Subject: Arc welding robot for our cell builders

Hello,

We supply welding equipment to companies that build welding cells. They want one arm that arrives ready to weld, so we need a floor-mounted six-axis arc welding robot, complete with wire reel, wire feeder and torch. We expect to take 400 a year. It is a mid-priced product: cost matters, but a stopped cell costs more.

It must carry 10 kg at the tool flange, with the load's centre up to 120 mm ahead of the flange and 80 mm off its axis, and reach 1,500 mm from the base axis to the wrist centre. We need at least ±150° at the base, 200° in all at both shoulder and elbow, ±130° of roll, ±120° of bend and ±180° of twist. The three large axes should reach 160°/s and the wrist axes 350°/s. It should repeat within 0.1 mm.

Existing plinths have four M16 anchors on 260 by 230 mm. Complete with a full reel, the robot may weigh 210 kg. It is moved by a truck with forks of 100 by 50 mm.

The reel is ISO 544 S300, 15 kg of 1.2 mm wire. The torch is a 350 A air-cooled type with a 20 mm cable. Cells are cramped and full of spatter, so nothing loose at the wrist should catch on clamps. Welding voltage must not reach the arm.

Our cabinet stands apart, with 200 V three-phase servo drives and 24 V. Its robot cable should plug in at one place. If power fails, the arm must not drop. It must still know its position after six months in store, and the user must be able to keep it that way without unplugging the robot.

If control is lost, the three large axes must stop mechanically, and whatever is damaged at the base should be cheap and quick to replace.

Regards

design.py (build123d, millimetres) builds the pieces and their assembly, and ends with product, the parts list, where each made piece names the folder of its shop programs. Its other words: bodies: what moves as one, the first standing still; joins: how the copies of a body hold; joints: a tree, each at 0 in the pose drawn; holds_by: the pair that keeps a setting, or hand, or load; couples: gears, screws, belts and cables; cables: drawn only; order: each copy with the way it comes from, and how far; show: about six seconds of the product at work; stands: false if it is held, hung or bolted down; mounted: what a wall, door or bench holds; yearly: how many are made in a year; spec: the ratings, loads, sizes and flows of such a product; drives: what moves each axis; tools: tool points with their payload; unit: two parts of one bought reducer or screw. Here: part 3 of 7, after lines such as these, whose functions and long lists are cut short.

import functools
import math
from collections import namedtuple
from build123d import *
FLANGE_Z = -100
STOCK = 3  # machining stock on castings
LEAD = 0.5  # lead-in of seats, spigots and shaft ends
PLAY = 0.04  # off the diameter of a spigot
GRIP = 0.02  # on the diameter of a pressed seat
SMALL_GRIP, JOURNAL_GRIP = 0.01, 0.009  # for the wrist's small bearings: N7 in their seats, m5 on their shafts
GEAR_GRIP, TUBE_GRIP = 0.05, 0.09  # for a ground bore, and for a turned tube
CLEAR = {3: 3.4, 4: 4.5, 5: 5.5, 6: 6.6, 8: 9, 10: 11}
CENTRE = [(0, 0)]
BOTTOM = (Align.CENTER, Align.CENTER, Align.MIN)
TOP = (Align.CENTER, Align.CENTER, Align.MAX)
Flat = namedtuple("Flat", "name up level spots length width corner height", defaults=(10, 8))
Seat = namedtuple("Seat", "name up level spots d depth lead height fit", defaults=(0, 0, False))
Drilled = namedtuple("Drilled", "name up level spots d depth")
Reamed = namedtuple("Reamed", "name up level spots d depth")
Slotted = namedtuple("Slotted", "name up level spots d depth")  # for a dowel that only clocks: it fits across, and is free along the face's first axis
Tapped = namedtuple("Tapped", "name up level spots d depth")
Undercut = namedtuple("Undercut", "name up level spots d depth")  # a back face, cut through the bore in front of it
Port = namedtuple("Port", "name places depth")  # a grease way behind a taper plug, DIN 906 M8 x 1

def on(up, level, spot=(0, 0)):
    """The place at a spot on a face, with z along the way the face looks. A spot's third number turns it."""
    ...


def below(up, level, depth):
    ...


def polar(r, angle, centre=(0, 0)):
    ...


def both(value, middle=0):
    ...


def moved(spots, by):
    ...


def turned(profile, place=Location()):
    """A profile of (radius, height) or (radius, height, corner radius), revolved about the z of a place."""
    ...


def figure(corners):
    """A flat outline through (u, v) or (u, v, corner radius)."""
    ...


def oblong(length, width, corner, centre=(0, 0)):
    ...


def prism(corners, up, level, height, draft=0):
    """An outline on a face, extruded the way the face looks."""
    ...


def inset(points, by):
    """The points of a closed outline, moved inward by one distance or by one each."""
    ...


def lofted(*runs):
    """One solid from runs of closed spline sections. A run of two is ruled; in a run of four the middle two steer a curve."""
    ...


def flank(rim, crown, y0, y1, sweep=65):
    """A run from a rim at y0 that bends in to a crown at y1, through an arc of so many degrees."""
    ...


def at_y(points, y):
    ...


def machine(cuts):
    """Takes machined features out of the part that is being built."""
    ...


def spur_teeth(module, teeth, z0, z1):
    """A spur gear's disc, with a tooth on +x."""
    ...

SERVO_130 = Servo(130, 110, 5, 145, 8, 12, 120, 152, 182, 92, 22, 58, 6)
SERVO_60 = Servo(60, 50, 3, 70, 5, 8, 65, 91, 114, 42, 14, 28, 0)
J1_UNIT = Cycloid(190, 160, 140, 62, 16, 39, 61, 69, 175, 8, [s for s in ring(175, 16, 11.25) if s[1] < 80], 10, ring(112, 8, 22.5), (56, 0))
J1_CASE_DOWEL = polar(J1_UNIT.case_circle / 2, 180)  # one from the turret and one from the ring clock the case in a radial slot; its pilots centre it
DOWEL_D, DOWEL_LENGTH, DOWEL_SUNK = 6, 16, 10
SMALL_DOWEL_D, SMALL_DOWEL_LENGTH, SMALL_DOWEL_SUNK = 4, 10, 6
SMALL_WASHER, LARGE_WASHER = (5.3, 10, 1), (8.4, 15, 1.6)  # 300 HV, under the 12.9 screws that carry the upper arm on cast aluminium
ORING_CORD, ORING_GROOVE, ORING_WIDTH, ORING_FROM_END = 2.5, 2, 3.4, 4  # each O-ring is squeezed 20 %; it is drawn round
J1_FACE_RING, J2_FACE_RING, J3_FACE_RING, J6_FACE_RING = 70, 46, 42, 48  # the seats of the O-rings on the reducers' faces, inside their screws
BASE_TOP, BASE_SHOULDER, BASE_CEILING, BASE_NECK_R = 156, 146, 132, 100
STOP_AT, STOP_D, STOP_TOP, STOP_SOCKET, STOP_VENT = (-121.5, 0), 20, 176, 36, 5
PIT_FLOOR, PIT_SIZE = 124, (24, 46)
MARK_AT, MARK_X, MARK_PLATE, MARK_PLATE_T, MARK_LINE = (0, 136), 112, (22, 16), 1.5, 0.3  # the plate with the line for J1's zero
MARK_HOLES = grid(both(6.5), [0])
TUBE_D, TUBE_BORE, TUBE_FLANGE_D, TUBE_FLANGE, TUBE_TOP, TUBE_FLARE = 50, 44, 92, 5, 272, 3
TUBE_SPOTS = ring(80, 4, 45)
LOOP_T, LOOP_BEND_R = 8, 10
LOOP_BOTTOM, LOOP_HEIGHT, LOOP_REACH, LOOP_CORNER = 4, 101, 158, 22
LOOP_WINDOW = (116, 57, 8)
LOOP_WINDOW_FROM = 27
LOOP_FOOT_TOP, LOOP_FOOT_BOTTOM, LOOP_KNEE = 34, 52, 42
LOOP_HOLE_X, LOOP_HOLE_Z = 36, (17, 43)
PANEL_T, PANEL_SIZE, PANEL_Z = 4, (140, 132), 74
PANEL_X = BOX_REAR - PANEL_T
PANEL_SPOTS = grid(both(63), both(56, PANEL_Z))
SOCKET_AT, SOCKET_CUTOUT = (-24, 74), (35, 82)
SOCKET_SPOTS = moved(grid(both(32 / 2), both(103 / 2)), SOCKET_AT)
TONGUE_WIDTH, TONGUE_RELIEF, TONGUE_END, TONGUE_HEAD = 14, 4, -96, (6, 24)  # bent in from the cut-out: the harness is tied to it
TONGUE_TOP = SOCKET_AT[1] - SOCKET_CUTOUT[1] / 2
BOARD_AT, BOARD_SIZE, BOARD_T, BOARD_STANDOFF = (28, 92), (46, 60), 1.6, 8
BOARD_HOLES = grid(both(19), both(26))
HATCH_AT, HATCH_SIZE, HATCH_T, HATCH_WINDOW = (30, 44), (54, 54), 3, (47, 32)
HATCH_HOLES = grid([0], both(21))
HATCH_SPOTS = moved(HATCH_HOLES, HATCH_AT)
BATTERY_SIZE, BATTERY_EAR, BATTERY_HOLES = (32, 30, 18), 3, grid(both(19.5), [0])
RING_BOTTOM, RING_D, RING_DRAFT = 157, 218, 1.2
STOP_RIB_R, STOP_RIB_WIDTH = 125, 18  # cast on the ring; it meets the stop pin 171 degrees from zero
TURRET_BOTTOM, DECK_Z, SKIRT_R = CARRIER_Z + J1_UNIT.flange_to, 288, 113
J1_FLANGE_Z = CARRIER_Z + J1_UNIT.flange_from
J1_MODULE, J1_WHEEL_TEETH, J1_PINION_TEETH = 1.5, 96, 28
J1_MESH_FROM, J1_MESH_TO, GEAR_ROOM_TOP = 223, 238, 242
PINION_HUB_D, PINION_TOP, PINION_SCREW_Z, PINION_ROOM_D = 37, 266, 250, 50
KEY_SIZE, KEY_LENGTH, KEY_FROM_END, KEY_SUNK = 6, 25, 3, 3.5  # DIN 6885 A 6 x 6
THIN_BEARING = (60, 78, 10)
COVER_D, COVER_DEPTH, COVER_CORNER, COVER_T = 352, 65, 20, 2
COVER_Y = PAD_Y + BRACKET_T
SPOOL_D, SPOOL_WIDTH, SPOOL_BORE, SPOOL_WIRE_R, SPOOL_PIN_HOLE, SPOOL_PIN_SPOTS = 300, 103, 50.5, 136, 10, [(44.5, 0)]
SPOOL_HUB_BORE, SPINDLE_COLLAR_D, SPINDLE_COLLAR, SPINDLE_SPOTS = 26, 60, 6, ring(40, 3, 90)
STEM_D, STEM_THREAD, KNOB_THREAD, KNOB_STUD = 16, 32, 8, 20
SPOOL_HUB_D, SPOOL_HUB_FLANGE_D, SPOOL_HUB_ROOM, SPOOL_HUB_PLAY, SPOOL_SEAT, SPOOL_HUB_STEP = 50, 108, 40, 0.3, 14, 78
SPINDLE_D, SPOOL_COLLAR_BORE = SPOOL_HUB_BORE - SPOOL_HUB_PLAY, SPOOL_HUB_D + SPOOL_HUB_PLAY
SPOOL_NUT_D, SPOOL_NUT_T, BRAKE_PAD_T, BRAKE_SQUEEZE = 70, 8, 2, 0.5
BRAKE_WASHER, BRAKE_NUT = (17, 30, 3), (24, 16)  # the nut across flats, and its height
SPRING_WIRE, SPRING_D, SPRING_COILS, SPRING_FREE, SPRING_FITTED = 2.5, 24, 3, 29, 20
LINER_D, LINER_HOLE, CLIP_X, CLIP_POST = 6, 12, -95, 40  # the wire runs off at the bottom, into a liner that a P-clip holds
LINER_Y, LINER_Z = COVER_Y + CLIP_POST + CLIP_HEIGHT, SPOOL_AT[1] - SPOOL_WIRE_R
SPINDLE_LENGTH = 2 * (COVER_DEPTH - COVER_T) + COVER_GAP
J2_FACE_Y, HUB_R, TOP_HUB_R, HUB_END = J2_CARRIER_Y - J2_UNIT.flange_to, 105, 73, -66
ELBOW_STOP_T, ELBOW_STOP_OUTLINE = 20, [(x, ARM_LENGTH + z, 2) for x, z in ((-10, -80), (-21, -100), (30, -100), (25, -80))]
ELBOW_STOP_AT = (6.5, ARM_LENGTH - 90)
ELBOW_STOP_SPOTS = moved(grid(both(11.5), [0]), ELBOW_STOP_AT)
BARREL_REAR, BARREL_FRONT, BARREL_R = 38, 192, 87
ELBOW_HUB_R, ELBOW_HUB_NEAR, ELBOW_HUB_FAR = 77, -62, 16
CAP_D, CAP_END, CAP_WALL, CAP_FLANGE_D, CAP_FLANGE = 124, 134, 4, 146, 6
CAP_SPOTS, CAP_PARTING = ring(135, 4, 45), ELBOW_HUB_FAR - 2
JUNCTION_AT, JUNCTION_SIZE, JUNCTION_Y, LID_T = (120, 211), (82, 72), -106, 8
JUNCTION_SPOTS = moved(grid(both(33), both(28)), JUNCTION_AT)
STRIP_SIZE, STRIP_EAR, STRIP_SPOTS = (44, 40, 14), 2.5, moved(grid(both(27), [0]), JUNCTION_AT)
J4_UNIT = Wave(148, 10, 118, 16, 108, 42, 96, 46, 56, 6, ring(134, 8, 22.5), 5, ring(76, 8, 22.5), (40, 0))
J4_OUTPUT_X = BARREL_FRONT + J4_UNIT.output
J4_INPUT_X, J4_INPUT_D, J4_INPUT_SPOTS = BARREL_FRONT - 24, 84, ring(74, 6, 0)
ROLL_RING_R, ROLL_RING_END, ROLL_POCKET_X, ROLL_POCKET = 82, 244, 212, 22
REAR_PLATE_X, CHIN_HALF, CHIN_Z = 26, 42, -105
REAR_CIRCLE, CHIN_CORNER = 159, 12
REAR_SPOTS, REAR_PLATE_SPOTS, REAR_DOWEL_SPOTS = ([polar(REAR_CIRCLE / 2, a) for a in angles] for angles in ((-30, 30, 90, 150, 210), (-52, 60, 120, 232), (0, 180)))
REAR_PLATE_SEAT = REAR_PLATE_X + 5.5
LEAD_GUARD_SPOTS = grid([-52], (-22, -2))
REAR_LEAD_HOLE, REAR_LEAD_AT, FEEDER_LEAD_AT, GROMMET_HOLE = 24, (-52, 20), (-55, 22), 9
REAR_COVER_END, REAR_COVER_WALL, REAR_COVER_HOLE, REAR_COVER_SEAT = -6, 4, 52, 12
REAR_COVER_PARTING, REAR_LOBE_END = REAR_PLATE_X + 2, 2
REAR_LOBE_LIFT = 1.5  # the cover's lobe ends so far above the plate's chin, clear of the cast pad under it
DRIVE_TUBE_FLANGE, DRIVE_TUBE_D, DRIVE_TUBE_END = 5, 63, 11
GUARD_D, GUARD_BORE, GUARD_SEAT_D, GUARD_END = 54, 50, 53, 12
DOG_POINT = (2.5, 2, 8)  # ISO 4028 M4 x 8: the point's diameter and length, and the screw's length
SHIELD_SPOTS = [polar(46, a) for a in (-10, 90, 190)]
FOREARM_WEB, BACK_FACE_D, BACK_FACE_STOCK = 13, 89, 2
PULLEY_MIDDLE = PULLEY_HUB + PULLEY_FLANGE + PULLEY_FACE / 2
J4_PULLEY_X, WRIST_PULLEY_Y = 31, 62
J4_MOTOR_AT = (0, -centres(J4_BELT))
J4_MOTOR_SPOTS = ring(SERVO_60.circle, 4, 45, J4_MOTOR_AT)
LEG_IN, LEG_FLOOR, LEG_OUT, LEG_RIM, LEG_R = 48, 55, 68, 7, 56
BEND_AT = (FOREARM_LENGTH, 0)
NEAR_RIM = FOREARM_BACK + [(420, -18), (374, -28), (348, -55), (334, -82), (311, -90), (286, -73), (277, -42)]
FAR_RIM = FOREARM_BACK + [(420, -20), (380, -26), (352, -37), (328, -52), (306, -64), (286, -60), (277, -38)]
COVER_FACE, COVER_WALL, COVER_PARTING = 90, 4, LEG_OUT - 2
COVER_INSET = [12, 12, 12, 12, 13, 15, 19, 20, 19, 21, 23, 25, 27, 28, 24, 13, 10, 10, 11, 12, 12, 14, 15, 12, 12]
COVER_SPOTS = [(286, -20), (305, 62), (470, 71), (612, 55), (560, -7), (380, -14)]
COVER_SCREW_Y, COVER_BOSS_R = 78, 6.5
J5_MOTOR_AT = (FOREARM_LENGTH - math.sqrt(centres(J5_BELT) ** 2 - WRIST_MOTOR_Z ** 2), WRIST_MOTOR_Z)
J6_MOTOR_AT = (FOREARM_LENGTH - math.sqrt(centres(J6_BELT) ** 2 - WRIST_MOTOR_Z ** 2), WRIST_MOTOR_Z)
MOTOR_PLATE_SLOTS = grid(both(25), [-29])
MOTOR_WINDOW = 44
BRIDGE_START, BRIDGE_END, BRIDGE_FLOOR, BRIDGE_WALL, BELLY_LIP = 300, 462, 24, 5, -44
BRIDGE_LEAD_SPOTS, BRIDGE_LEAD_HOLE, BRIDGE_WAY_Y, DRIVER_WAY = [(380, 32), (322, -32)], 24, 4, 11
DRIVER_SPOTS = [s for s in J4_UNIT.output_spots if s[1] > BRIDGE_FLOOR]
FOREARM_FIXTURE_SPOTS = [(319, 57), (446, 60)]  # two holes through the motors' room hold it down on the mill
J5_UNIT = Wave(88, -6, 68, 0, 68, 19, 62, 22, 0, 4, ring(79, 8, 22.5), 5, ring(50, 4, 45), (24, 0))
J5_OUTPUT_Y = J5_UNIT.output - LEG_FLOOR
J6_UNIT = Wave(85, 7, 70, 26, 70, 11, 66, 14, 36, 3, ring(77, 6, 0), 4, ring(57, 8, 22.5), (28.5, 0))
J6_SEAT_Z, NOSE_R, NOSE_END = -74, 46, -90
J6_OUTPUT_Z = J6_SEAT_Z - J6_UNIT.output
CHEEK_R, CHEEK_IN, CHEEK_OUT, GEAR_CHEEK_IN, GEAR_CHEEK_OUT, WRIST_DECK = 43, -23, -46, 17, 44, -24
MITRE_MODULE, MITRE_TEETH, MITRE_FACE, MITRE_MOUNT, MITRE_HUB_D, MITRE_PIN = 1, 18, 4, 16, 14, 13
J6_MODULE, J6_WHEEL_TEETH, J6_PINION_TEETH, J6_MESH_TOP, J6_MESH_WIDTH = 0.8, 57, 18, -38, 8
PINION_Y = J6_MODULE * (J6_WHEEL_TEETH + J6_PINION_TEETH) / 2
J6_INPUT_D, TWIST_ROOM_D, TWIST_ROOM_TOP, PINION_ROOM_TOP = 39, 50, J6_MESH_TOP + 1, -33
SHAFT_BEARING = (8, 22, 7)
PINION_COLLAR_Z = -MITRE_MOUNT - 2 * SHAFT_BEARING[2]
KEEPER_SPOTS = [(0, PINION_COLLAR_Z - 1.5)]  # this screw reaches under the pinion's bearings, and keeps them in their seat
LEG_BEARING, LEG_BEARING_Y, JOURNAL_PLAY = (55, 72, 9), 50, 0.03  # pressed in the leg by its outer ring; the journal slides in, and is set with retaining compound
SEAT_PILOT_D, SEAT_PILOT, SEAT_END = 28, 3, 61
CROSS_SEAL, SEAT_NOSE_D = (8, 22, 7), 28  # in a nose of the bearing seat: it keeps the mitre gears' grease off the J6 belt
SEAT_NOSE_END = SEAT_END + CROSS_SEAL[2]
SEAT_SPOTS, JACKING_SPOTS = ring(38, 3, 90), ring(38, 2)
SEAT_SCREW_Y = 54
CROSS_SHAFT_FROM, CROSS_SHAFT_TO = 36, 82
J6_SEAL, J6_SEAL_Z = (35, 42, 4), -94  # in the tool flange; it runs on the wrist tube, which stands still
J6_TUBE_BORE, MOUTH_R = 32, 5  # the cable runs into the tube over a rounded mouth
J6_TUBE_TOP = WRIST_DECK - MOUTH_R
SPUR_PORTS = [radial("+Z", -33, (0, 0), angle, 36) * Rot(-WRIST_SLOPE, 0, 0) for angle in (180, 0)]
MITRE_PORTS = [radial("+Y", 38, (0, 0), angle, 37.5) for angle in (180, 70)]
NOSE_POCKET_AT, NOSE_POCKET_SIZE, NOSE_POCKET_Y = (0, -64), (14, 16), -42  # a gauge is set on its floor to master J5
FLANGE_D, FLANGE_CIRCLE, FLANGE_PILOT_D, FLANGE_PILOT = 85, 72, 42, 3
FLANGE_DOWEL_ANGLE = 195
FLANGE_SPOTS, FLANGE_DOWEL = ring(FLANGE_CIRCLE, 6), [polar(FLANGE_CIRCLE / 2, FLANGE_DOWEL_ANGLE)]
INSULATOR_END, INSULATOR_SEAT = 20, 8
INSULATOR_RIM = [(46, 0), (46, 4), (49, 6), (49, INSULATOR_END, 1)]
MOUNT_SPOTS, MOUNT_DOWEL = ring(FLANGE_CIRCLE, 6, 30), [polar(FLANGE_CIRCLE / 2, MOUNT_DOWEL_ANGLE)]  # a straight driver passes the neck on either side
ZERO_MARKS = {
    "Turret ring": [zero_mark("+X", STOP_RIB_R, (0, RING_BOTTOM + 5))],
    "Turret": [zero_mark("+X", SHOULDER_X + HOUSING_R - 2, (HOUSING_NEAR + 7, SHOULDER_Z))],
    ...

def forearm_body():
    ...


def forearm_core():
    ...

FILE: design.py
FOREARM_CUTS = [
    Flat("near rim", "-Y", -LEG_OUT, [(505, -4)], 490, 200),
    Seat("J5 flange face", "-Y", -LEG_FLOOR, [BEND_AT], J5_UNIT.flange_d + 3, 0, height=20),
    Seat("J5 pilot", "-Y", -LEG_FLOOR, [BEND_AT], J5_UNIT.body_d, LEG_FLOOR - LEG_IN + 1, LEAD, fit=True),
    Tapped("J5 case threads", "-Y", -LEG_FLOOR, moved(J5_UNIT.case_spots, BEND_AT), 4, LEG_FLOOR - LEG_IN + 2),
    Flat("far rim", "+Y", LEG_OUT, [(505, -4)], 490, 200),
    Seat("leg bearing seat", "+Y", LEG_FLOOR + 2, [BEND_AT], LEG_BEARING[1] - SMALL_GRIP, LEG_FLOOR + 2 - LEG_BEARING_Y, LEAD, fit=True),
    Seat("leg bearing lip", "+Y", LEG_BEARING_Y, [BEND_AT], J5_UNIT.body_d + 1, LEG_BEARING_Y - LEG_IN + 1),
    *[cut for up, motor, other in (("-Y", J5_MOTOR_AT, J6_MOTOR_AT), ("+Y", J6_MOTOR_AT, J5_MOTOR_AT)) for cut in (
        Drilled("fixture holes", up, below(up, 0, -LEG_FLOOR - STOCK), FOREARM_FIXTURE_SPOTS, CLEAR[6], LEG_FLOOR + 2 * STOCK - LEG_IN),
        Flat("motor plate seat", up, below(up, 0, -LEG_FLOOR), [(motor[0], motor[1] - 20)], 76, 38, 5, 20),
        Flat("motor windows", up, below(up, 0, 2 - LEG_IN), [motor, other], MOTOR_WINDOW + 6, MOTOR_WINDOW - 1, 5, 24),
        Tapped("motor plate threads", up, below(up, 0, -LEG_FLOOR), moved(MOTOR_PLATE_SLOTS, motor), 4, 9),
        Tapped("cover threads", up, below(up, 0, -LEG_OUT), COVER_SPOTS, 4, 11))],
    Seat("hub end", "-X", J4_OUTPUT_X - 3, CENTRE, 112, 0, height=6),
    Seat("J4 output seat", "-X", J4_OUTPUT_X - 3, CENTRE, J4_UNIT.output_d, 3, LEAD),
    Seat("guard tube seat", "-X", J4_OUTPUT_X, CENTRE, GUARD_SEAT_D, FOREARM_WEB + BACK_FACE_STOCK + 1, LEAD, fit=True),
    Undercut("screw face", "-X", J4_OUTPUT_X + FOREARM_WEB, CENTRE, BACK_FACE_D, 4),
    Drilled("J4 output holes", "-X", J4_OUTPUT_X, J4_UNIT.output_spots, CLEAR[5], FOREARM_WEB + BACK_FACE_STOCK + 1),
    Reamed("dowel hole", "-X", J4_OUTPUT_X, [J4_UNIT.dowel], SMALL_DOWEL_D - GRIP, SMALL_DOWEL_SUNK),
    *[Drilled("driver ways", "+X", x, DRIVER_SPOTS, DRIVER_WAY, 2 * BRIDGE_WALL + 1) for x in (BRIDGE_END, BRIDGE_START + 2 * BRIDGE_WALL)],
]


def make_forearm():
    with BuildPart() as forearm:
        add(forearm_body())
        add(forearm_core(), mode=Mode.SUBTRACT)
        machine(FOREARM_CUTS + ZERO_MARKS["Forearm"])
    return forearm.part


@functools.cache
def cover_body(up):
    rim, y = NEAR_RIM if up == "-Y" else FAR_RIM, lambda level: below(up, 0, -level)
    shoulder, waist = inset(rim, 0.3), y(LEG_OUT + 5)
    return lofted([at_y(rim, y(COVER_PARTING)), at_y(shoulder, waist)], flank(shoulder, inset(rim, COVER_INSET), waist, y(COVER_FACE), 70))


@functools.cache
def cover_core(up, boss_r=COVER_BOSS_R):
    """The room under a belt cover, which leaves a boss for each screw."""
    rim, y = NEAR_RIM if up == "-Y" else FAR_RIM, lambda level: below(up, 0, -level)
    with BuildPart() as core:
        add(lofted(flank(inset(rim, COVER_WALL + 0.5), inset(rim, [v - 0.5 for v in COVER_INSET]), y(COVER_PARTING - 1), y(COVER_FACE - COVER_WALL), 80)))
        with Locations([on(up, y(COVER_PARTING), s) for s in COVER_SPOTS]):
            Cone(boss_r, boss_r + 1, 24, align=BOTTOM, mode=Mode.SUBTRACT)
    return core.part


def cover_cuts(up):
    y, back = lambda level: below(up, 0, -level), "+Y" if up == "-Y" else "-Y"
    return [Seat("screw pockets", up, y(COVER_SCREW_Y), COVER_SPOTS, 8, 0, height=12),
            Drilled("screw holes", up, y(COVER_SCREW_Y), COVER_SPOTS, CLEAR[4], 13),
            Flat("rim", back, y(LEG_OUT), [(505, -4)], 490, 200)]


def belt_cover(up):
    with BuildPart() as cover:
        add(cover_body(up))
        add(cover_core(up), mode=Mode.SUBTRACT)
        machine(cover_cuts(up))
    return cover.part


def make_near_belt_cover():
    return belt_cover("-Y")


def make_far_belt_cover():
    return belt_cover("+Y")


@functools.cache
def wrist_body():
    end = NOSE_END - STOCK
    with BuildPart() as body:
        add(turned([(0, end), (NOSE_R, end), (NOSE_R, -70, 100), (NOSE_R - 1, -46, 30), (30, WRIST_DECK, 6), (0, WRIST_DECK)]))
        cheek = [(0, CHEEK_OUT), (CHEEK_R, CHEEK_OUT, 2), (CHEEK_R, CHEEK_IN - 4, 3), (CHEEK_R - 8, CHEEK_IN), (0, CHEEK_IN)]
        add(turned(cheek, on("+Y", 0)))
        add(turned([(0, GEAR_CHEEK_IN), (27, GEAR_CHEEK_IN, 6), (38, GEAR_CHEEK_IN + 11, 6), (38, GEAR_CHEEK_OUT + 2, 2), (0, GEAR_CHEEK_OUT + 2)], on("+Y", 0)))
        add(prism([(-34, 0), (34, 0), (20, -66, 6), (-20, -66, 6)], "+Y", CHEEK_OUT + 1.5, 18))
        add(prism([(-30, 0), (30, 0), (18, -66, 6), (-18, -66, 6)], "+Y", GEAR_CHEEK_OUT - 14, 15.5))
    return body.part


@functools.cache
def wrist_core():
    r, room, bore, roof = J6_UNIT.body_d / 2 - STOCK, TWIST_ROOM_D / 2 - STOCK, J6_TUBE_BORE / 2, TWIST_ROOM_TOP - STOCK
    return turned([(0, NOSE_END - 8), (r + 8, NOSE_END - 8), (r + 8, J6_SEAT_Z - STOCK, 2), (r, J6_SEAT_Z - STOCK, 2), (r, -51, 3), (room, -51, 2), (room, roof, 2), (bore, roof, 1.5), (bore, J6_TUBE_TOP), (0, J6_TUBE_TOP)])


@functools.cache
def wrist_mouth():
    """The room over the wrist tube, which flares the way the cable bends."""
    bore = J6_TUBE_BORE / 2
    with BuildPart() as mouth:
        for angle in (0, 25, 50, 75):
            out, up = polar(MOUTH_R, 180 - angle, (bore + MOUTH_R, J6_TUBE_TOP))
            with BuildSketch(Plane.XY.offset(up + 0.3 * (angle == 75))):
                Ellipse(out + 0.2, bore + 0.1)
        loft()
        extrude(mouth.faces().sort_by(Axis.Z)[-1], amount=100)
    return mouth.part


WRIST_CUTS = [
    Seat("nose end", "-Z", NOSE_END, CENTRE, 2 * NOSE_R + 4, 0, height=STOCK + 1),
    Seat("J6 flange room", "-Z", NOSE_END, CENTRE, J6_UNIT.flange_d + 0.6, J6_SEAT_Z - NOSE_END, LEAD),
    Seat("J6 pilot", "-Z", J6_SEAT_Z, CENTRE, J6_UNIT.body_d, J6_UNIT.behind + 1, LEAD, fit=True),
    Seat("gear room", "-Z", J6_SEAT_Z + J6_UNIT.behind + 1, CENTRE, TWIST_ROOM_D, TWIST_ROOM_TOP - J6_SEAT_Z - J6_UNIT.behind - 1),
    Seat("tube seat", "-Z", TWIST_ROOM_TOP, CENTRE, J6_SEAL[0] + PLAY, J6_TUBE_TOP - TWIST_ROOM_TOP, LEAD, fit=True),
    Seat("pinion room", "-Z", J6_SEAT_Z, [(0, PINION_Y)], SHAFT_BEARING[1] + 0.7, PINION_ROOM_TOP - J6_SEAT_Z),
    Seat("pinion bearing seat", "-Z", PINION_ROOM_TOP, [(0, PINION_Y)], SHAFT_BEARING[1] - SMALL_GRIP, -MITRE_MOUNT - PINION_ROOM_TOP, 0.3, fit=True),
    Seat("mitre gear way", "-Z", -MITRE_MOUNT, [(0, PINION_Y)], SHAFT_BEARING[1] - 1.5, MITRE_MOUNT - 4),
    Tapped("J6 case threads", "-Z", J6_SEAT_Z, J6_UNIT.case_spots, 3, 8),
    Seat("J5 room", "-Y", CHEEK_OUT, CENTRE, J5_UNIT.nose_d + 3, J5_OUTPUT_Y - 2 - CHEEK_OUT, LEAD),
    Seat("J5 output seat", "-Y", J5_OUTPUT_Y - 2, CENTRE, J5_UNIT.output_d, 2, LEAD, fit=True),
    Drilled("J5 output holes", "-Y", J5_OUTPUT_Y, J5_UNIT.output_spots, CLEAR[5], CHEEK_IN - J5_OUTPUT_Y + 1),
    Reamed("dowel hole", "-Y", J5_OUTPUT_Y, [J5_UNIT.dowel], SMALL_DOWEL_D - GRIP, SMALL_DOWEL_SUNK),
    Flat("gauge pocket", "-Y", NOSE_POCKET_Y, [NOSE_POCKET_AT], *NOSE_POCKET_SIZE, 3, 6),
    Seat("seat face", "+Y", GEAR_CHEEK_OUT, CENTRE, 2 * CHEEK_R - 6, 0, height=5),
    Seat("mitre gear room", "+Y", GEAR_CHEEK_OUT, CENTRE, SEAT_PILOT_D, GEAR_CHEEK_OUT - PINION_Y + 10.5, LEAD, fit=True),
    Tapped("seat threads", "+Y", GEAR_CHEEK_OUT, SEAT_SPOTS, 4, 10),
    Tapped("keeper thread", "+Y", GEAR_CHEEK_OUT, KEEPER_SPOTS, 3, 7),
    Drilled("driver ways", "+Y", GEAR_CHEEK_OUT, J5_UNIT.output_spots, 6.6, GEAR_CHEEK_OUT - GEAR_CHEEK_IN + 1),
    Port("grease ports", SPUR_PORTS, 15),
    Port("grease ports", MITRE_PORTS, 25),
]


def make_wrist_body():
    with BuildPart() as wrist:
        add(wrist_body())
        add([wrist_core(), wrist_mouth()], mode=Mode.SUBTRACT)
        machine(WRIST_CUTS + ZERO_MARKS["Wrist body"])
    return wrist.part


# ======== Turned and milled pieces: a profile of (radius, level), and what is cut after ========
def chamfered(profile):
    """A profile whose corners marked with a third number are chamfered by it."""
    out = []
    for k, p in enumerate(profile):
        if len(p) == 2:
            out.append(p)
        for q in (profile[k - 1], profile[(k + 1) % len(profile)]) * (len(p) == 3):
            step = p[2] / math.dist(p[:2], q[:2])
            out.append((p[0] + (q[0] - p[0]) * step, p[1] + (q[1] - p[1]) * step))
    return out


def finished(body, cuts):
    with BuildPart() as part:
        add(body)
        machine(cuts)
    return part.part


RING_TOP, RING_SEAT, RING_PARTING, RING_BORE = TURRET_BOTTOM - 0.3, RING_BOTTOM + 9, RING_BOTTOM - STOCK, J1_UNIT.carrier_d + 4
RING_LIP = RING_SEAT + 1.5
RING_PROFILE = chamfered([(STOP_RIB_R + 1, RING_BOTTOM), (STOP_RIB_R + 1, RING_TOP), (J1_UNIT.flange_d / 2 + 0.5, RING_TOP, LEAD), (J1_UNIT.flange_d / 2 + 0.5, J1_FLANGE_Z),
                          (J1_UNIT.body_d / 2, J1_FLANGE_Z, LEAD), (J1_UNIT.body_d / 2, RING_LIP), (RING_BORE / 2, RING_LIP), (RING_BORE / 2, RING_BOTTOM, LEAD)])  # faces and bores are turned; the outside stays as cast


@functools.cache
def ring_body():
    top, outer = RING_TOP + STOCK, RING_D / 2 + 0.5
    bore, pilot, room = (d / 2 - STOCK for d in (RING_BORE, J1_UNIT.body_d, J1_UNIT.flange_d))
    with BuildPart() as body:
        add(turned([(bore, RING_PARTING), (outer, RING_PARTING), (outer - (top - RING_PARTING) * math.tan(math.radians(RING_DRAFT)), top), (room + 1, top), (room, J1_FLANGE_Z + STOCK, 3),
                    (pilot + 1, J1_FLANGE_Z + STOCK, 2), (pilot, RING_LIP + STOCK, 3), (bore + 0.5, RING_LIP + STOCK, 2)], Rot(0, 0, 180)))
        add(prism(oblong(24, STOP_RIB_WIDTH, 2.5, (STOP_RIB_R - 12, 0)), "+Z", RING_PARTING, top - RING_PARTING, RING_DRAFT))
        fillet(body.edges(Select.NEW).filter_by(lambda edge: edge.bounding_box().size.Z > RING_TOP - RING_BOTTOM), 2)
    return body.part


RING_CUTS = [
    Seat("screw pockets", "-Z", RING_BOTTOM, J1_UNIT.case_spots, 14, RING_SEAT - RING_BOTTOM),
    Drilled("screw holes", "-Z", RING_SEAT, J1_UNIT.case_spots, CLEAR[8], J1_FLANGE_Z - RING_SEAT + 1),
    Reamed("dowel hole", "+Z", J1_FLANGE_Z, [J1_CASE_DOWEL], DOWEL_D - GRIP, DOWEL_SUNK),
]


def make_turret_ring():
    with BuildPart() as turret_ring:
        add(ring_body())
        add(turned(RING_PROFILE), mode=Mode.INTERSECT)
        machine(RING_CUTS + ZERO_MARKS["Turret ring"])
    return turret_ring.part


TUBE_FOOT = BASE_CEILING - TUBE_FLANGE
TUBE_CUTS = [Drilled("screw holes", "-Z", TUBE_FOOT, TUBE_SPOTS, CLEAR[5], TUBE_FLANGE + 1)]


def cable_tube_profile(stock=0):
    r = (TUBE_D - PLAY) / 2 + stock
    return chamfered([(TUBE_BORE / 2, TUBE_FOOT, TUBE_FLARE), (TUBE_FLANGE_D / 2, TUBE_FOOT, LEAD), (TUBE_FLANGE_D / 2, BASE_CEILING), (r, BASE_CEILING), (r, TUBE_TOP, 1 + stock), (TUBE_BORE / 2, TUBE_TOP, LEAD)])


def make_cable_tube():
    return finished(turned(cable_tube_profile()), TUBE_CUTS)


KEYWAY_TO = SERVO_130.shaft / 2 + KEY_SIZE - KEY_SUNK + 0.3
PINION_TIP_R = J1_MODULE * (J1_PINION_TEETH + 2) / 2
PINION_PROFILE = chamfered([(SERVO_130.shaft / 2, J1_MESH_FROM, LEAD), (PINION_TIP_R, J1_MESH_FROM), (PINION_TIP_R, J1_MESH_TO), (PINION_HUB_D / 2, J1_MESH_TO), (PINION_HUB_D / 2, PINION_TOP, LEAD), (SERVO_130.shaft / 2, PINION_TOP, LEAD)])
PINION_CUTS = [Tapped("set screw thread", "+X", PINION_HUB_D / 2, [(0, PINION_SCREW_Z)], 5, 7)]


def toothed(profile, module, teeth, z0, z1):
    """A turned blank with teeth hobbed between two levels."""
    with BuildPart() as gear:
        add(turned(profile))
        add(Pos(0, 0, z0) * Solid.make_cylinder(module * (teeth + 4) / 2, z1 - z0) - spur_teeth(module, teeth, z0, z1), mode=Mode.SUBTRACT)
    return gear.part


def make_turret_pinion():
    with BuildPart() as pinion:
        add(toothed(PINION_PROFILE, J1_MODULE, J1_PINION_TEETH, J1_MESH_FROM, J1_MESH_TO))
        with Locations((KEYWAY_TO / 2, 0, J1_MESH_FROM)):
            Box(KEYWAY_TO, KEY_SIZE + PLAY, PINION_TOP - J1_MESH_FROM, align=BOTTOM, mode=Mode.SUBTRACT)
        machine(PINION_CUTS)
    return pinion.part


STOP_FOOT = PIT_FLOOR - STOP_SOCKET
STOP_CUTS = [Tapped("puller thread", "+Z", STOP_TOP, CENTRE, 8, 12)]


def stop_pin_profile(stock=0):
    r = (STOP_D - JOURNAL_PLAY) / 2 + stock
    return chamfered([(0, STOP_FOOT), (r, STOP_FOOT, 1 + stock), (r, STOP_TOP, 1 + stock), (0, STOP_TOP)])


def make_stop_pin():
    return finished(turned(stop_pin_profile()), STOP_CUTS)


ELBOW_STOP_TOP = HUB_END + ELBOW_STOP_T
ELBOW_STOP_SEAT = ELBOW_STOP_TOP - 8.5
ELBOW_STOP_CUTS = [Seat("screw pockets", "+Y", ELBOW_STOP_TOP, ELBOW_STOP_SPOTS, 14, ELBOW_STOP_TOP - ELBOW_STOP_SEAT), Drilled("screw holes", "+Y", ELBOW_STOP_SEAT, ELBOW_STOP_SPOTS, CLEAR[8], ELBOW_STOP_SEAT - HUB_END + 1),
                   Reamed("dowel hole", "+Y", ELBOW_STOP_TOP, [ELBOW_STOP_AT], DOWEL_D, ELBOW_STOP_T + 1)]


def make_elbow_stop():
    return finished(prism(ELBOW_STOP_OUTLINE, "+Y", HUB_END, ELBOW_STOP_T), ELBOW_STOP_CUTS)


SPOOL_HUB_FOOT, SPOOL_END = SPINDLE_COLLAR + BRAKE_PAD_T - BRAKE_SQUEEZE, SPOOL_SEAT + SPOOL_WIDTH
SPOOL_HUB_END, SPRING_FOOT = SPOOL_END + SPOOL_NUT_T, SPOOL_HUB_STEP + BRAKE_WASHER[2]
SPINDLE_PROFILE = chamfered([(0, 0), (SPINDLE_COLLAR_D / 2, 0, LEAD), (SPINDLE_COLLAR_D / 2, SPINDLE_COLLAR), (SPINDLE_D / 2, SPINDLE_COLLAR), (SPINDLE_D / 2, SPOOL_HUB_STEP - 3, 1), (STEM_D / 2, SPOOL_HUB_STEP - 3), (STEM_D / 2, SPINDLE_LENGTH, 1.3), (0, SPINDLE_LENGTH)])
SPINDLE_CUTS = [Tapped("foot threads", "-Z", 0, SPINDLE_SPOTS, 5, SPINDLE_COLLAR + 2), Tapped("knob thread", "+Z", SPINDLE_LENGTH, CENTRE, KNOB_THREAD, KNOB_STUD + 2)]


def make_spool_spindle():
    return finished(turned(SPINDLE_PROFILE), SPINDLE_CUTS)


SPOOL_HUB_PROFILE = chamfered([(SPOOL_HUB_BORE / 2, SPOOL_HUB_FOOT, LEAD), (SPOOL_HUB_FLANGE_D / 2, SPOOL_HUB_FOOT, LEAD), (SPOOL_HUB_FLANGE_D / 2, SPOOL_SEAT), (SPOOL_HUB_D / 2, SPOOL_SEAT), (SPOOL_HUB_D / 2, SPOOL_HUB_END, 1),
                               (SPOOL_HUB_ROOM / 2, SPOOL_HUB_END, LEAD), (SPOOL_HUB_ROOM / 2, SPOOL_HUB_STEP), (SPOOL_HUB_BORE / 2, SPOOL_HUB_STEP)])
SPOOL_HUB_CUTS = [Tapped("drive pin thread", "+Z", SPOOL_SEAT, SPOOL_PIN_SPOTS, 5, SPOOL_SEAT - SPOOL_HUB_FOOT + 2)]


def make_spool_hub():
    return finished(turned(SPOOL_HUB_PROFILE), SPOOL_HUB_CUTS)


def make_brake_spring():
    with BuildPart() as spring:
        with BuildSketch():
            Circle(SPRING_D / 2)
            Circle(SPRING_D / 2 - SPRING_WIRE, mode=Mode.SUBTRACT)
        extrude(amount=SPRING_FITTED)
    return spring.part


# The collar is pushed up to the reel, whatever its width, and set on the hub
SPOOL_COLLAR_PROFILE = chamfered([(SPOOL_COLLAR_BORE / 2, SPOOL_END, LEAD), (SPOOL_NUT_D / 2, SPOOL_END, 1), (SPOOL_NUT_D / 2, SPOOL_HUB_END, 1), (SPOOL_COLLAR_BORE / 2, SPOOL_HUB_END, LEAD)])
SPOOL_COLLAR_SPOTS = [(0, SPOOL_END + SPOOL_NUT_T / 2)]
SPOOL_COLLAR_CUTS = [Tapped("set screw thread", "+X", SPOOL_NUT_D / 2, SPOOL_COLLAR_SPOTS, 4, 12)]


def make_spool_collar():
    return finished(turned(SPOOL_COLLAR_PROFILE), SPOOL_COLLAR_CUTS)


def dish(wall):
    """The spool cover's outside, or with a wall its inside, rim up."""
    floor_r = COVER_D / 2 - COVER_DEPTH * math.tan(math.radians(4))
    return turned([(0, wall), (floor_r - wall, wall, COVER_CORNER - wall), (COVER_D / 2 - wall, COVER_DEPTH), (0, COVER_DEPTH)])


SPOOL_COVER_CUTS = [Drilled("knob hole", "-Z", 0, CENTRE, CLEAR[KNOB_THREAD], 4), Drilled("screw holes", "-Z", 0, SPINDLE_SPOTS, CLEAR[5], 4),
                    Drilled("wire way", "+X", 122, [(SPOOL_WIRE_R, LINER_Y - COVER_Y)], LINER_HOLE, 28)]


def make_spool_cover():
    with BuildPart() as cover:
        add(dish(0))
        add(dish(COVER_T), mode=Mode.SUBTRACT)
        machine(SPOOL_COVER_CUTS)
    return cover.part


@functools.cache
def motor_cap_body():
    r, brim = CAP_D / 2, ELBOW_HUB_FAR + CAP_FLANGE
    with BuildPart() as body:
        add(turned([(0, CAP_PARTING), (CAP_FLANGE_D / 2, CAP_PARTING), (CAP_FLANGE_D / 2 - 0.2, brim, 1.5), (r + 1, brim), (r - 1.2, CAP_END, 6), (0, CAP_END)]))
        with PolarLocations(0, 8, 22.5):  # ribs
            add(Solid.make_loft([Wire.make_polygon([(r - 2.5, -w, z), (r + out, -w, z), (r + out, w, z), (r - 2.5, w, z)]) for z, out, w in ((brim - 1, 2.6, 3.4), (CAP_END - 8, 0.3, 1.2))], ruled=True))
    return body.part


def motor_cap_core():
    r = CAP_D / 2 - CAP_WALL
    return turned([(0, CAP_PARTING - 1), (r, CAP_PARTING - 1), (r - 2.2, CAP_END - CAP_WALL, 3), (0, CAP_END - CAP_WALL)])


MOTOR_CAP_CUTS = [Seat("foot", "-Z", ELBOW_HUB_FAR, CENTRE, CAP_FLANGE_D + 6, 0, height=STOCK), Drilled("screw holes", "-Z", ELBOW_HUB_FAR, CAP_SPOTS, CLEAR[4], CAP_FLANGE + 1)]


def make_motor_cap():
    return finished(motor_cap_body() - motor_cap_core(), MOTOR_CAP_CUTS)


LID_CORNER, LID_CHAMFER, LID_SEAT = 9, 2, JUNCTION_Y - 3.5
LID_OUTLINE = oblong(*JUNCTION_SIZE, LID_CORNER, JUNCTION_AT)
LID_CUTS = [Seat("screw pockets", "-Y", JUNCTION_Y - LID_T, JUNCTION_SPOTS, 8, LID_SEAT - JUNCTION_Y + LID_T), Drilled("screw holes", "-Y", LID_SEAT, JUNCTION_SPOTS, CLEAR[4], 5),
            Tapped("plug strip threads", "+Y", JUNCTION_Y, STRIP_SPOTS, 3, 5)]


def make_junction_lid():
    with BuildPart() as lid:
        add(prism(LID_OUTLINE, "-Y", JUNCTION_Y, LID_T))
        chamfer(lid.faces().sort_by(Axis.Y)[0].edges(), LID_CHAMFER)
        machine(LID_CUTS)
    return lid.part


ROLL_RING_FOOT = BARREL_FRONT + 0.3
ROLL_RING_PROFILE = chamfered([(J4_UNIT.flange_d / 2 + 0.5, ROLL_RING_FOOT, LEAD), (ROLL_RING_R, ROLL_RING_FOOT, 1), (ROLL_RING_R, ROLL_RING_END - 14), (ROLL_RING_R - 4, ROLL_RING_END, 1), (J4_UNIT.nose_d / 2, ROLL_RING_END, LEAD),
                               (J4_UNIT.nose_d / 2, BARREL_FRONT + J4_UNIT.flange, LEAD), (J4_UNIT.flange_d / 2 + 0.5, BARREL_FRONT + J4_UNIT.flange)])
ROLL_POCKETS = [(u * 1.15, v * 1.15, math.degrees(math.atan2(v, u))) for u, v in J4_UNIT.case_spots]
ROLL_RING_CUTS = [Flat("screw pockets", "+Z", ROLL_POCKET_X, ROLL_POCKETS, 34, ROLL_POCKET, 7, ROLL_RING_END - ROLL_POCKET_X + 1), Drilled("screw holes", "+Z", ROLL_POCKET_X, J4_UNIT.case_spots, CLEAR[6], 11)]


def make_roll_ring():
    return finished(turned(ROLL_RING_PROFILE), ROLL_RING_CUTS + ZERO_MARKS["Roll ring"])


# The roll bearing is pressed in the rear plate on the bench. It slides onto the drive tube and is set with removable retaining compound, so no press force goes through its balls or the reducer
DRIVE_SHOULDER, DRIVE_HEAD_X = REAR_PLATE_X + THIN_BEARING[2], J4_INPUT_X - DRIVE_TUBE_FLANGE
DRIVE_END_R, DRIVE_PILOT_R, DRIVE_PILOT = (THIN_BEARING[0] - PLAY) / 2, THIN_BEARING[0] / 2 + 1, 2
DRIVE_TUBE_PROFILE = chamfered([(J4_UNIT.bore / 2, DRIVE_TUBE_END, LEAD), (DRIVE_END_R, DRIVE_TUBE_END, LEAD),
                                (DRIVE_END_R, DRIVE_SHOULDER), (DRIVE_TUBE_D / 2, DRIVE_SHOULDER), (DRIVE_TUBE_D / 2, DRIVE_HEAD_X), (J4_INPUT_D / 2, DRIVE_HEAD_X),
                                (J4_INPUT_D / 2, J4_INPUT_X, LEAD), (DRIVE_PILOT_R - PLAY / 2, J4_INPUT_X), (DRIVE_PILOT_R - PLAY / 2, J4_INPUT_X + DRIVE_PILOT, LEAD), (J4_UNIT.bore / 2, J4_INPUT_X + DRIVE_PILOT)])
DRIVE_TUBE_CUTS = [Drilled("screw holes", "+Z", J4_INPUT_X, J4_INPUT_SPOTS, CLEAR[4], DRIVE_TUBE_FLANGE + 1), Drilled("set screw hole", "+X", DRIVE_END_R, [(0, J4_PULLEY_X - PULLEY_MIDDLE)], DOG_POINT[0], 3)]


def make_drive_tube():
    return finished(turned(DRIVE_TUBE_PROFILE), DRIVE_TUBE_CUTS)


GUARD_FRONT = J4_OUTPUT_X + FOREARM_WEB
GUARD_PROFILE = chamfered([(GUARD_BORE / 2, GUARD_END, LEAD), (GUARD_D / 2, GUARD_END, 1), (GUARD_D / 2, J4_OUTPUT_X - 1), ((GUARD_SEAT_D + TUBE_GRIP) / 2, J4_OUTPUT_X - 1), ((GUARD_SEAT_D + TUBE_GRIP) / 2, GUARD_FRONT, LEAD), (GUARD_BORE / 2, GUARD_FRONT, LEAD)])


def make_guard_tube():
    return finished(turned(GUARD_PROFILE), [])


CHIN_ROOT = -math.sqrt(BARREL_R ** 2 - CHIN_HALF ** 2)
REAR_PLATE_T = BARREL_REAR - REAR_PLATE_X

REAR_PLATE_CUTS = [
    Seat("bearing seat", "-X", REAR_PLATE_X, CENTRE, THIN_BEARING[1] - GRIP, THIN_BEARING[2], LEAD, fit=True),
    Seat("bearing lip", "-X", DRIVE_SHOULDER, CENTRE, THIN_BEARING[1] - 5, BARREL_REAR - DRIVE_SHOULDER + 0.5),
    Seat("shaft way", "-X", REAR_PLATE_X, [J4_MOTOR_AT], SERVO_60.shaft + 10, REAR_PLATE_T + 0.5),
    Seat("lead way", "-X", REAR_PLATE_X, [REAR_LEAD_AT], REAR_LEAD_HOLE, REAR_PLATE_T + 0.5, LEAD),
    Seat("inner mouth of the lead way", "+X", BARREL_REAR, [REAR_LEAD_AT], REAR_LEAD_HOLE, 3, 2 * LEAD),  # the leads bend over it
    Flat("motor slots", "-X", BARREL_REAR + 0.5, J4_MOTOR_SPOTS, CLEAR[5], CLEAR[5] + 2, 2.6, REAR_PLATE_T + 1),
    Seat("screw pockets", "-X", REAR_PLATE_X, REAR_PLATE_SPOTS, 9.5, REAR_PLATE_SEAT - REAR_PLATE_X),
    Drilled("screw holes", "-X", REAR_PLATE_SEAT, REAR_PLATE_SPOTS, CLEAR[5], BARREL_REAR - REAR_PLATE_SEAT + 1),
    Reamed("dowel hole", "+X", BARREL_REAR, REAR_DOWEL_SPOTS[:1], DOWEL_D, DOWEL_LENGTH - DOWEL_SUNK + 1),
    Slotted("dowel slot", "+X", BARREL_REAR, REAR_DOWEL_SPOTS[1:], DOWEL_D + PLAY / 2, DOWEL_LENGTH - DOWEL_SUNK + 1),
    Tapped("cover threads", "-X", REAR_PLATE_X, REAR_SPOTS, 5, REAR_PLATE_T + 2),
    Tapped("guard threads", "+X", BARREL_REAR, LEAD_GUARD_SPOTS, 4, 8),
    Tapped("shield threads", "-X", REAR_PLATE_X, SHIELD_SPOTS, 3, 7),
    Seat("motor pilot room", "+X", BARREL_REAR, [J4_MOTOR_AT], SERVO_60.pilot + 2, SERVO_60.pilot_length + 0.3),
]


def chin_outline(wall=0, lift=0):
    return oblong(2 * (CHIN_HALF - wall), 2 * (30 - wall), CHIN_CORNER - wall, (0, CHIN_Z + 30 + lift))


def rear_plate_outline():
    with BuildSketch() as outline:
        Circle(BARREL_R)
        add(figure(chin_outline()))
        fillet([outline.vertices().sort_by_distance((u, CHIN_ROOT, 0))[0] for u in both(CHIN_HALF)], 12)
    return outline.sketch


def make_rear_plate():
    with BuildPart() as plate:
        extrude(Plane.YZ.offset(REAR_PLATE_X) * rear_plate_outline(), amount=REAR_PLATE_T)
        machine(REAR_PLATE_CUTS)
    return plate.part


@functools.cache
def rear_cover_body():
    with BuildPart() as body:
        add(turned([(0, REAR_COVER_PARTING), (BARREL_R + 0.4, REAR_COVER_PARTING), (BARREL_R, 5, 6), (60, REAR_COVER_END, 30), (0, REAR_COVER_END)]))
        lobe = prism(chin_outline(-0.4, REAR_LOBE_LIFT), "-Z", REAR_COVER_PARTING, REAR_COVER_PARTING - REAR_LOBE_END, 1.2)  # over the motor's pulley
        add(lobe.fillet(4, lobe.faces().sort_by(Axis.Z)[0].edges()))
    return body.part


@functools.cache
def rear_cover_core():
    r, hole, floor = BARREL_R - REAR_COVER_WALL, REAR_COVER_HOLE / 2, REAR_COVER_END + REAR_COVER_WALL
    with BuildPart() as core:
        add(turned([(0, REAR_COVER_END - 1), (hole, REAR_COVER_END - 1), (hole, floor, 1.5), (58.5, floor, 26), (r, 8, 2), (r + 0.5, REAR_COVER_PARTING + 1), (0, REAR_COVER_PARTING + 1)]))
        add(prism(chin_outline(REAR_COVER_WALL - 0.4, REAR_LOBE_LIFT), "-Z", REAR_COVER_PARTING + 1, REAR_COVER_PARTING + 1 - REAR_LOBE_END - REAR_COVER_WALL, 1.2))
        with Locations([(*s, 0) for s in REAR_SPOTS]):
            Cone(7, 6.4, REAR_COVER_PARTING, align=BOTTOM, mode=Mode.SUBTRACT)
    return core.part


REAR_COVER_CUTS = [Seat("rim", "+Z", REAR_PLATE_X, CENTRE, 20 - 2 * CHIN_Z, 0, height=STOCK), Drilled("screw holes", "+Z", REAR_PLATE_X, REAR_SPOTS, CLEAR[5], 16), Seat("screw pockets", "-Z", REAR_COVER_SEAT, REAR_SPOTS, 10, 0, height=16),
                   Seat("feeder lead way", "-Z", REAR_COVER_END, [FEEDER_LEAD_AT], GROMMET_HOLE, 10)]


def make_rear_cover():
    return finished(rear_cover_body() - rear_cover_core(), REAR_COVER_CUTS)


INNER_BEARING_Y, OUTER_BEARING_Y = PINION_Y + MITRE_MOUNT, SEAT_END - SHAFT_BEARING[2]
SEAT_R, SEAT_BORE_R = (LEG_BEARING[0] - JOURNAL_PLAY) / 2, (SHAFT_BEARING[1] - SMALL_GRIP) / 2
SEAT_PROFILE = chamfered([(SEAT_BORE_R, GEAR_CHEEK_OUT - SEAT_PILOT, 0.3), ((SEAT_PILOT_D - PLAY) / 2, GEAR_CHEEK_OUT - SEAT_PILOT, LEAD), ((SEAT_PILOT_D - PLAY) / 2, GEAR_CHEEK_OUT), (SEAT_R, GEAR_CHEEK_OUT, 1),
                          (SEAT_R, SEAT_END, LEAD), (SEAT_NOSE_D / 2, SEAT_END), (SEAT_NOSE_D / 2, SEAT_NOSE_END, LEAD), (SEAT_BORE_R, SEAT_NOSE_END, LEAD), (SEAT_BORE_R, OUTER_BEARING_Y), (SEAT_BORE_R - 1.5, OUTER_BEARING_Y),
                          (SEAT_BORE_R - 1.5, INNER_BEARING_Y + SHAFT_BEARING[2]), (SEAT_BORE_R, INNER_BEARING_Y + SHAFT_BEARING[2])])
SEAT_HOLES = [(u, -v) for u, v in SEAT_SPOTS]
BEARING_SEAT_CUTS = [Seat("screw pockets", "+Z", SEAT_END, SEAT_HOLES + JACKING_SPOTS, 8, SEAT_END - SEAT_SCREW_Y), Drilled("screw holes", "+Z", SEAT_SCREW_Y, SEAT_HOLES, CLEAR[4], 11),
                     Tapped("jacking threads", "+Z", SEAT_SCREW_Y, JACKING_SPOTS, 4, 12)]


def make_bearing_seat():
    return finished(turned(SEAT_PROFILE), BEARING_SEAT_CUTS)


SHAFT_R, SHAFT_FLAT, PIN_D = (SHAFT_BEARING[0] + JOURNAL_GRIP) / 2, 0.5, 3
CROSS_SHAFT_CUTS = [Flat("set screw flat", "+X", SHAFT_BEARING[0] / 2 - SHAFT_FLAT, [(0, WRIST_PULLEY_Y + PULLEY_MIDDLE)], 20, 6, 2.9, 2), Reamed("pin hole", "+X", SHAFT_R, [(0, PINION_Y + MITRE_PIN)], PIN_D - GRIP, 9)]


def cross_shaft_profile(stock=0):
    return chamfered([(0, CROSS_SHAFT_FROM), (SHAFT_R + stock, CROSS_SHAFT_FROM, LEAD + stock), (SHAFT_R + stock, CROSS_SHAFT_TO, LEAD + stock), (0, CROSS_SHAFT_TO)])


def make_cross_shaft():
    return finished(turned(cross_shaft_profile()), CROSS_SHAFT_CUTS)


J6_MESH_BOTTOM = J6_MESH_TOP - J6_MESH_WIDTH
PINION_SHAFT_TIP_R = J6_MODULE * (J6_PINION_TEETH + 2) / 2
PINION_SHAFT_CUTS = [Reamed("pin hole", "+X", SHAFT_R, [(0, -MITRE_PIN)], PIN_D - GRIP, 9)]


def pinion_shaft_profile(stock=0):
    r, end = SHAFT_R + stock, PINION_Y - CROSS_SHAFT_FROM
    return chamfered([(0, J6_MESH_BOTTOM), (PINION_SHAFT_TIP_R, J6_MESH_BOTTOM), (PINION_SHAFT_TIP_R, J6_MESH_TOP), (5.5, J6_MESH_TOP), (5.5, PINION_COLLAR_Z), (r, PINION_COLLAR_Z), (r, end, LEAD + stock), (0, end)])


def make_pinion_shaft():
    return finished(toothed(pinion_shaft_profile(), J6_MODULE, J6_PINION_TEETH, J6_MESH_BOTTOM, J6_MESH_TOP), PINION_SHAFT_CUTS)


TWIST_GEAR_TIP_R = J6_MODULE * (J6_WHEEL_TEETH + 2) / 2


def twist_gear_profile(stock=0):
    r = (J6_INPUT_D - GEAR_GRIP) / 2 - stock
    return chamfered([(r, J6_MESH_BOTTOM, LEAD + stock), (TWIST_GEAR_TIP_R, J6_MESH_BOTTOM), (TWIST_GEAR_TIP_R, J6_MESH_TOP), (r, J6_MESH_TOP, LEAD + stock)])


def make_twist_gear():
    return toothed(twist_gear_profile(), J6_MODULE, J6_WHEEL_TEETH, J6_MESH_BOTTOM, J6_MESH_TOP)


FLANGE_BACK, FLANGE_BOSS_R, FLANGE_RECESS_Z, FLANGE_SCREW_Z, FLANGE_RING_Z = NOSE_END - 1, 41, FLANGE_Z + FLANGE_PILOT + 1, FLANGE_Z + 5, J6_OUTPUT_Z - ORING_GROOVE
FLANGE_PROFILE = chamfered([(FLANGE_PILOT_D / 2, FLANGE_Z, LEAD), (FLANGE_D / 2, FLANGE_Z, LEAD), (FLANGE_D / 2, FLANGE_BACK, LEAD), (FLANGE_BOSS_R, FLANGE_BACK), (FLANGE_BOSS_R, J6_OUTPUT_Z + 2, LEAD), (J6_UNIT.output_d / 2, J6_OUTPUT_Z + 2, LEAD),
                            (J6_UNIT.output_d / 2, J6_OUTPUT_Z), (J6_FACE_RING / 2, J6_OUTPUT_Z), (J6_FACE_RING / 2, FLANGE_RING_Z), (J6_SEAL[1] / 2, FLANGE_RING_Z, LEAD), (J6_SEAL[1] / 2, J6_SEAL_Z),
                            (J6_UNIT.bore / 2, J6_SEAL_Z), (J6_UNIT.bore / 2, FLANGE_RECESS_Z), (FLANGE_PILOT_D / 2, FLANGE_RECESS_Z)])
FLANGE_CUTS = [Seat("screw pockets", "-Z", FLANGE_Z, J6_UNIT.output_spots, 8, FLANGE_SCREW_Z - FLANGE_Z), Drilled("screw holes", "-Z", FLANGE_SCREW_Z, J6_UNIT.output_spots, CLEAR[4], 8), Tapped("tool threads", "-Z", FLANGE_Z, FLANGE_SPOTS, 5, 10),
               Reamed("tool dowel hole", "-Z", FLANGE_Z, FLANGE_DOWEL, SMALL_DOWEL_D - GRIP, SMALL_DOWEL_SUNK), Reamed("dowel hole", "+Z", J6_OUTPUT_Z, [J6_UNIT.dowel], SMALL_DOWEL_D - GRIP, SMALL_DOWEL_SUNK)]


def make_tool_flange():
    return finished(turned(FLANGE_PROFILE), FLANGE_CUTS + ZERO_MARKS["Tool flange"])


TORCH_PILOT_R, INSULATOR_RECESS = (FLANGE_PILOT_D - PLAY) / 2, INSULATOR_END - FLANGE_PILOT - 1
INSULATING_FLANGE_PROFILE = chamfered([(J6_TUBE_BORE / 2, -FLANGE_PILOT, LEAD), (TORCH_PILOT_R, -FLANGE_PILOT, LEAD), (TORCH_PILOT_R, 0), *INSULATOR_RIM,
                                       (FLANGE_PILOT_D / 2, INSULATOR_END, LEAD), (FLANGE_PILOT_D / 2, INSULATOR_RECESS), (J6_TUBE_BORE / 2, INSULATOR_RECESS)])
INSULATING_FLANGE_CUTS = [Seat("screw pockets", "+Z", INSULATOR_END, FLANGE_SPOTS, SMALL_WASHER[1] + 1, INSULATOR_END - INSULATOR_SEAT), Drilled("screw holes", "+Z", INSULATOR_SEAT, FLANGE_SPOTS, CLEAR[5], INSULATOR_SEAT + 1),
                          Tapped("torch threads", "+Z", INSULATOR_END, MOUNT_SPOTS, 5, 13.5), Reamed("torch dowel hole", "+Z", INSULATOR_END, MOUNT_DOWEL, SMALL_DOWEL_D - GRIP, SMALL_DOWEL_SUNK),
                          Slotted("dowel slot", "-Z", 0, [(u, -v, -FLANGE_DOWEL_ANGLE) for u, v in FLANGE_DOWEL], SMALL_DOWEL_D + PLAY / 2, SMALL_DOWEL_LENGTH / 2)]


def make_insulating_flange():
    return finished(turned(INSULATING_FLANGE_PROFILE), INSULATING_FLANGE_CUTS)


J6_TUBE_END = FLANGE_RECESS_Z + 0.5


def wrist_tube_profile(stock=0):
    r, bore = J6_SEAL[0] / 2 + stock, J6_TUBE_BORE / 2
    return chamfered([(bore, J6_TUBE_END, 0.3), (r, J6_TUBE_END, 0.8 + stock), (r, J6_TUBE_TOP, 0.3 + stock), (bore, J6_TUBE_TOP, 0.3)])


def make_wrist_tube():
    return finished(turned(wrist_tube_profile()), [])


# ======== Sheet metal ========
def circle_holes(up, level, spots, d, depth):
    return [on(up, level, s) * Pos(0, 0, -depth) * Solid.make_cylinder(d / 2, depth) for s in spots]


def fork_loop(hand):
    """The foot lies on y = 0 and runs along x to the side of hand; the loop stands out toward -y."""
    t, r = LOOP_T, LOOP_BEND_R
    section = [(LOOP_FOOT_BOTTOM, 0), (-t, 0, r + t), (-t, -LOOP_REACH), (0, -LOOP_REACH), (0, -t, r), (LOOP_FOOT_BOTTOM, -t)]
    foot = [(-t, 0), (LOOP_FOOT_BOTTOM, 0), (LOOP_FOOT_BOTTOM, LOOP_KNEE), (LOOP_FOOT_TOP, LOOP_HEIGHT), (-t, LOOP_HEIGHT)]
    with BuildPart() as loop:
        add(prism([(hand * u, *rest) for u, *rest in section], "+Z", 0, LOOP_HEIGHT))
        add(prism([(hand * u, v) for u, v in foot], "-Y", 0, LOOP_REACH), mode=Mode.INTERSECT)
        fillet(loop.edges().filter_by(Axis.X).group_by(Axis.Y)[0], LOOP_CORNER)
        add(prism(oblong(*LOOP_WINDOW, (-LOOP_WINDOW_FROM - LOOP_WINDOW[0] / 2, LOOP_HEIGHT / 2)), "+X", -t, 2 * t), mode=Mode.SUBTRACT)
        add(circle_holes("+Y", 0, [(hand * LOOP_HOLE_X, z - LOOP_BOTTOM) for z in LOOP_HOLE_Z], CLEAR[10], t), mode=Mode.SUBTRACT)
    return loop.part


def make_left_fork_loop():
    return fork_loop(-1)


def make_right_fork_loop():
    return fork_loop(1)


PANEL_OUTLINE, PANEL_CUTOUT = oblong(*PANEL_SIZE, 5, (0, PANEL_Z)), oblong(*SOCKET_CUTOUT, 2, SOCKET_AT)
BOARD_SPOTS = moved(BOARD_HOLES, BOARD_AT)
PANEL_CUTS = [Tapped("connector and hatch threads", "+Z", PANEL_T, SOCKET_SPOTS + HATCH_SPOTS, 4, PANEL_T + 2), Tapped("board threads", "+Z", PANEL_T, BOARD_SPOTS, 3, PANEL_T + 2)]


def make_connector_plate():
    t, y, top, end = PANEL_T, SOCKET_AT[0], TONGUE_TOP, TONGUE_END - PANEL_X
    root = top - 2 * t
    with BuildPart() as panel:
        add(prism(PANEL_OUTLINE, "+Z", 0, t))
        add([prism(PANEL_CUTOUT, "+Z", 0, t), prism(oblong(*HATCH_WINDOW, 3, HATCH_AT), "+Z", 0, t), *circle_holes("+Z", t, PANEL_SPOTS, CLEAR[5], t)], mode=Mode.SUBTRACT)
        with Locations((y, root - 1)):
            Box(TONGUE_WIDTH + 2 * TONGUE_RELIEF, 3 * t, t, align=(Align.CENTER, Align.MIN, Align.MIN), mode=Mode.SUBTRACT)
        add(prism([(root - 1, 0), (top, 0, 2 * t), (top, end), (top - t, end), (top - t, t, t), (root - 1, t)], "+X", y - TONGUE_WIDTH / 2, TONGUE_WIDTH))
        with Locations((y, top - t / 2, end)):
            Box(TONGUE_HEAD[1], t, TONGUE_HEAD[0], align=TOP)
        machine(PANEL_CUTS)
    return panel.part


HATCH_CUTS = [Tapped("battery threads", "+Z", HATCH_T, BATTERY_HOLES, 3, HATCH_T + 2)]


def make_battery_hatch():
    with BuildPart() as hatch:
        with BuildSketch():
            RectangleRounded(*HATCH_SIZE, 4)
            with Locations(HATCH_HOLES):
                Circle(CLEAR[4] / 2, mode=Mode.SUBTRACT)
        extrude(amount=HATCH_T)
        machine(HATCH_CUTS)
    return hatch.part


def zero_plate_blank():
    with BuildPart() as plate:
        with BuildSketch():
            RectangleRounded(*MARK_PLATE, 2)
            with Locations(MARK_HOLES):
                Circle(CLEAR[3] / 2, mode=Mode.SUBTRACT)
        extrude(amount=MARK_PLATE_T)
    return plate.part


def make_zero_plate():
    with BuildPart() as plate:
        add(zero_plate_blank())
        with Locations((0, 0, MARK_PLATE_T)):
            Box(MARK_LINE, MARK_PLATE[1], MARK_LINE, align=TOP, mode=Mode.SUBTRACT)
    return plate.part
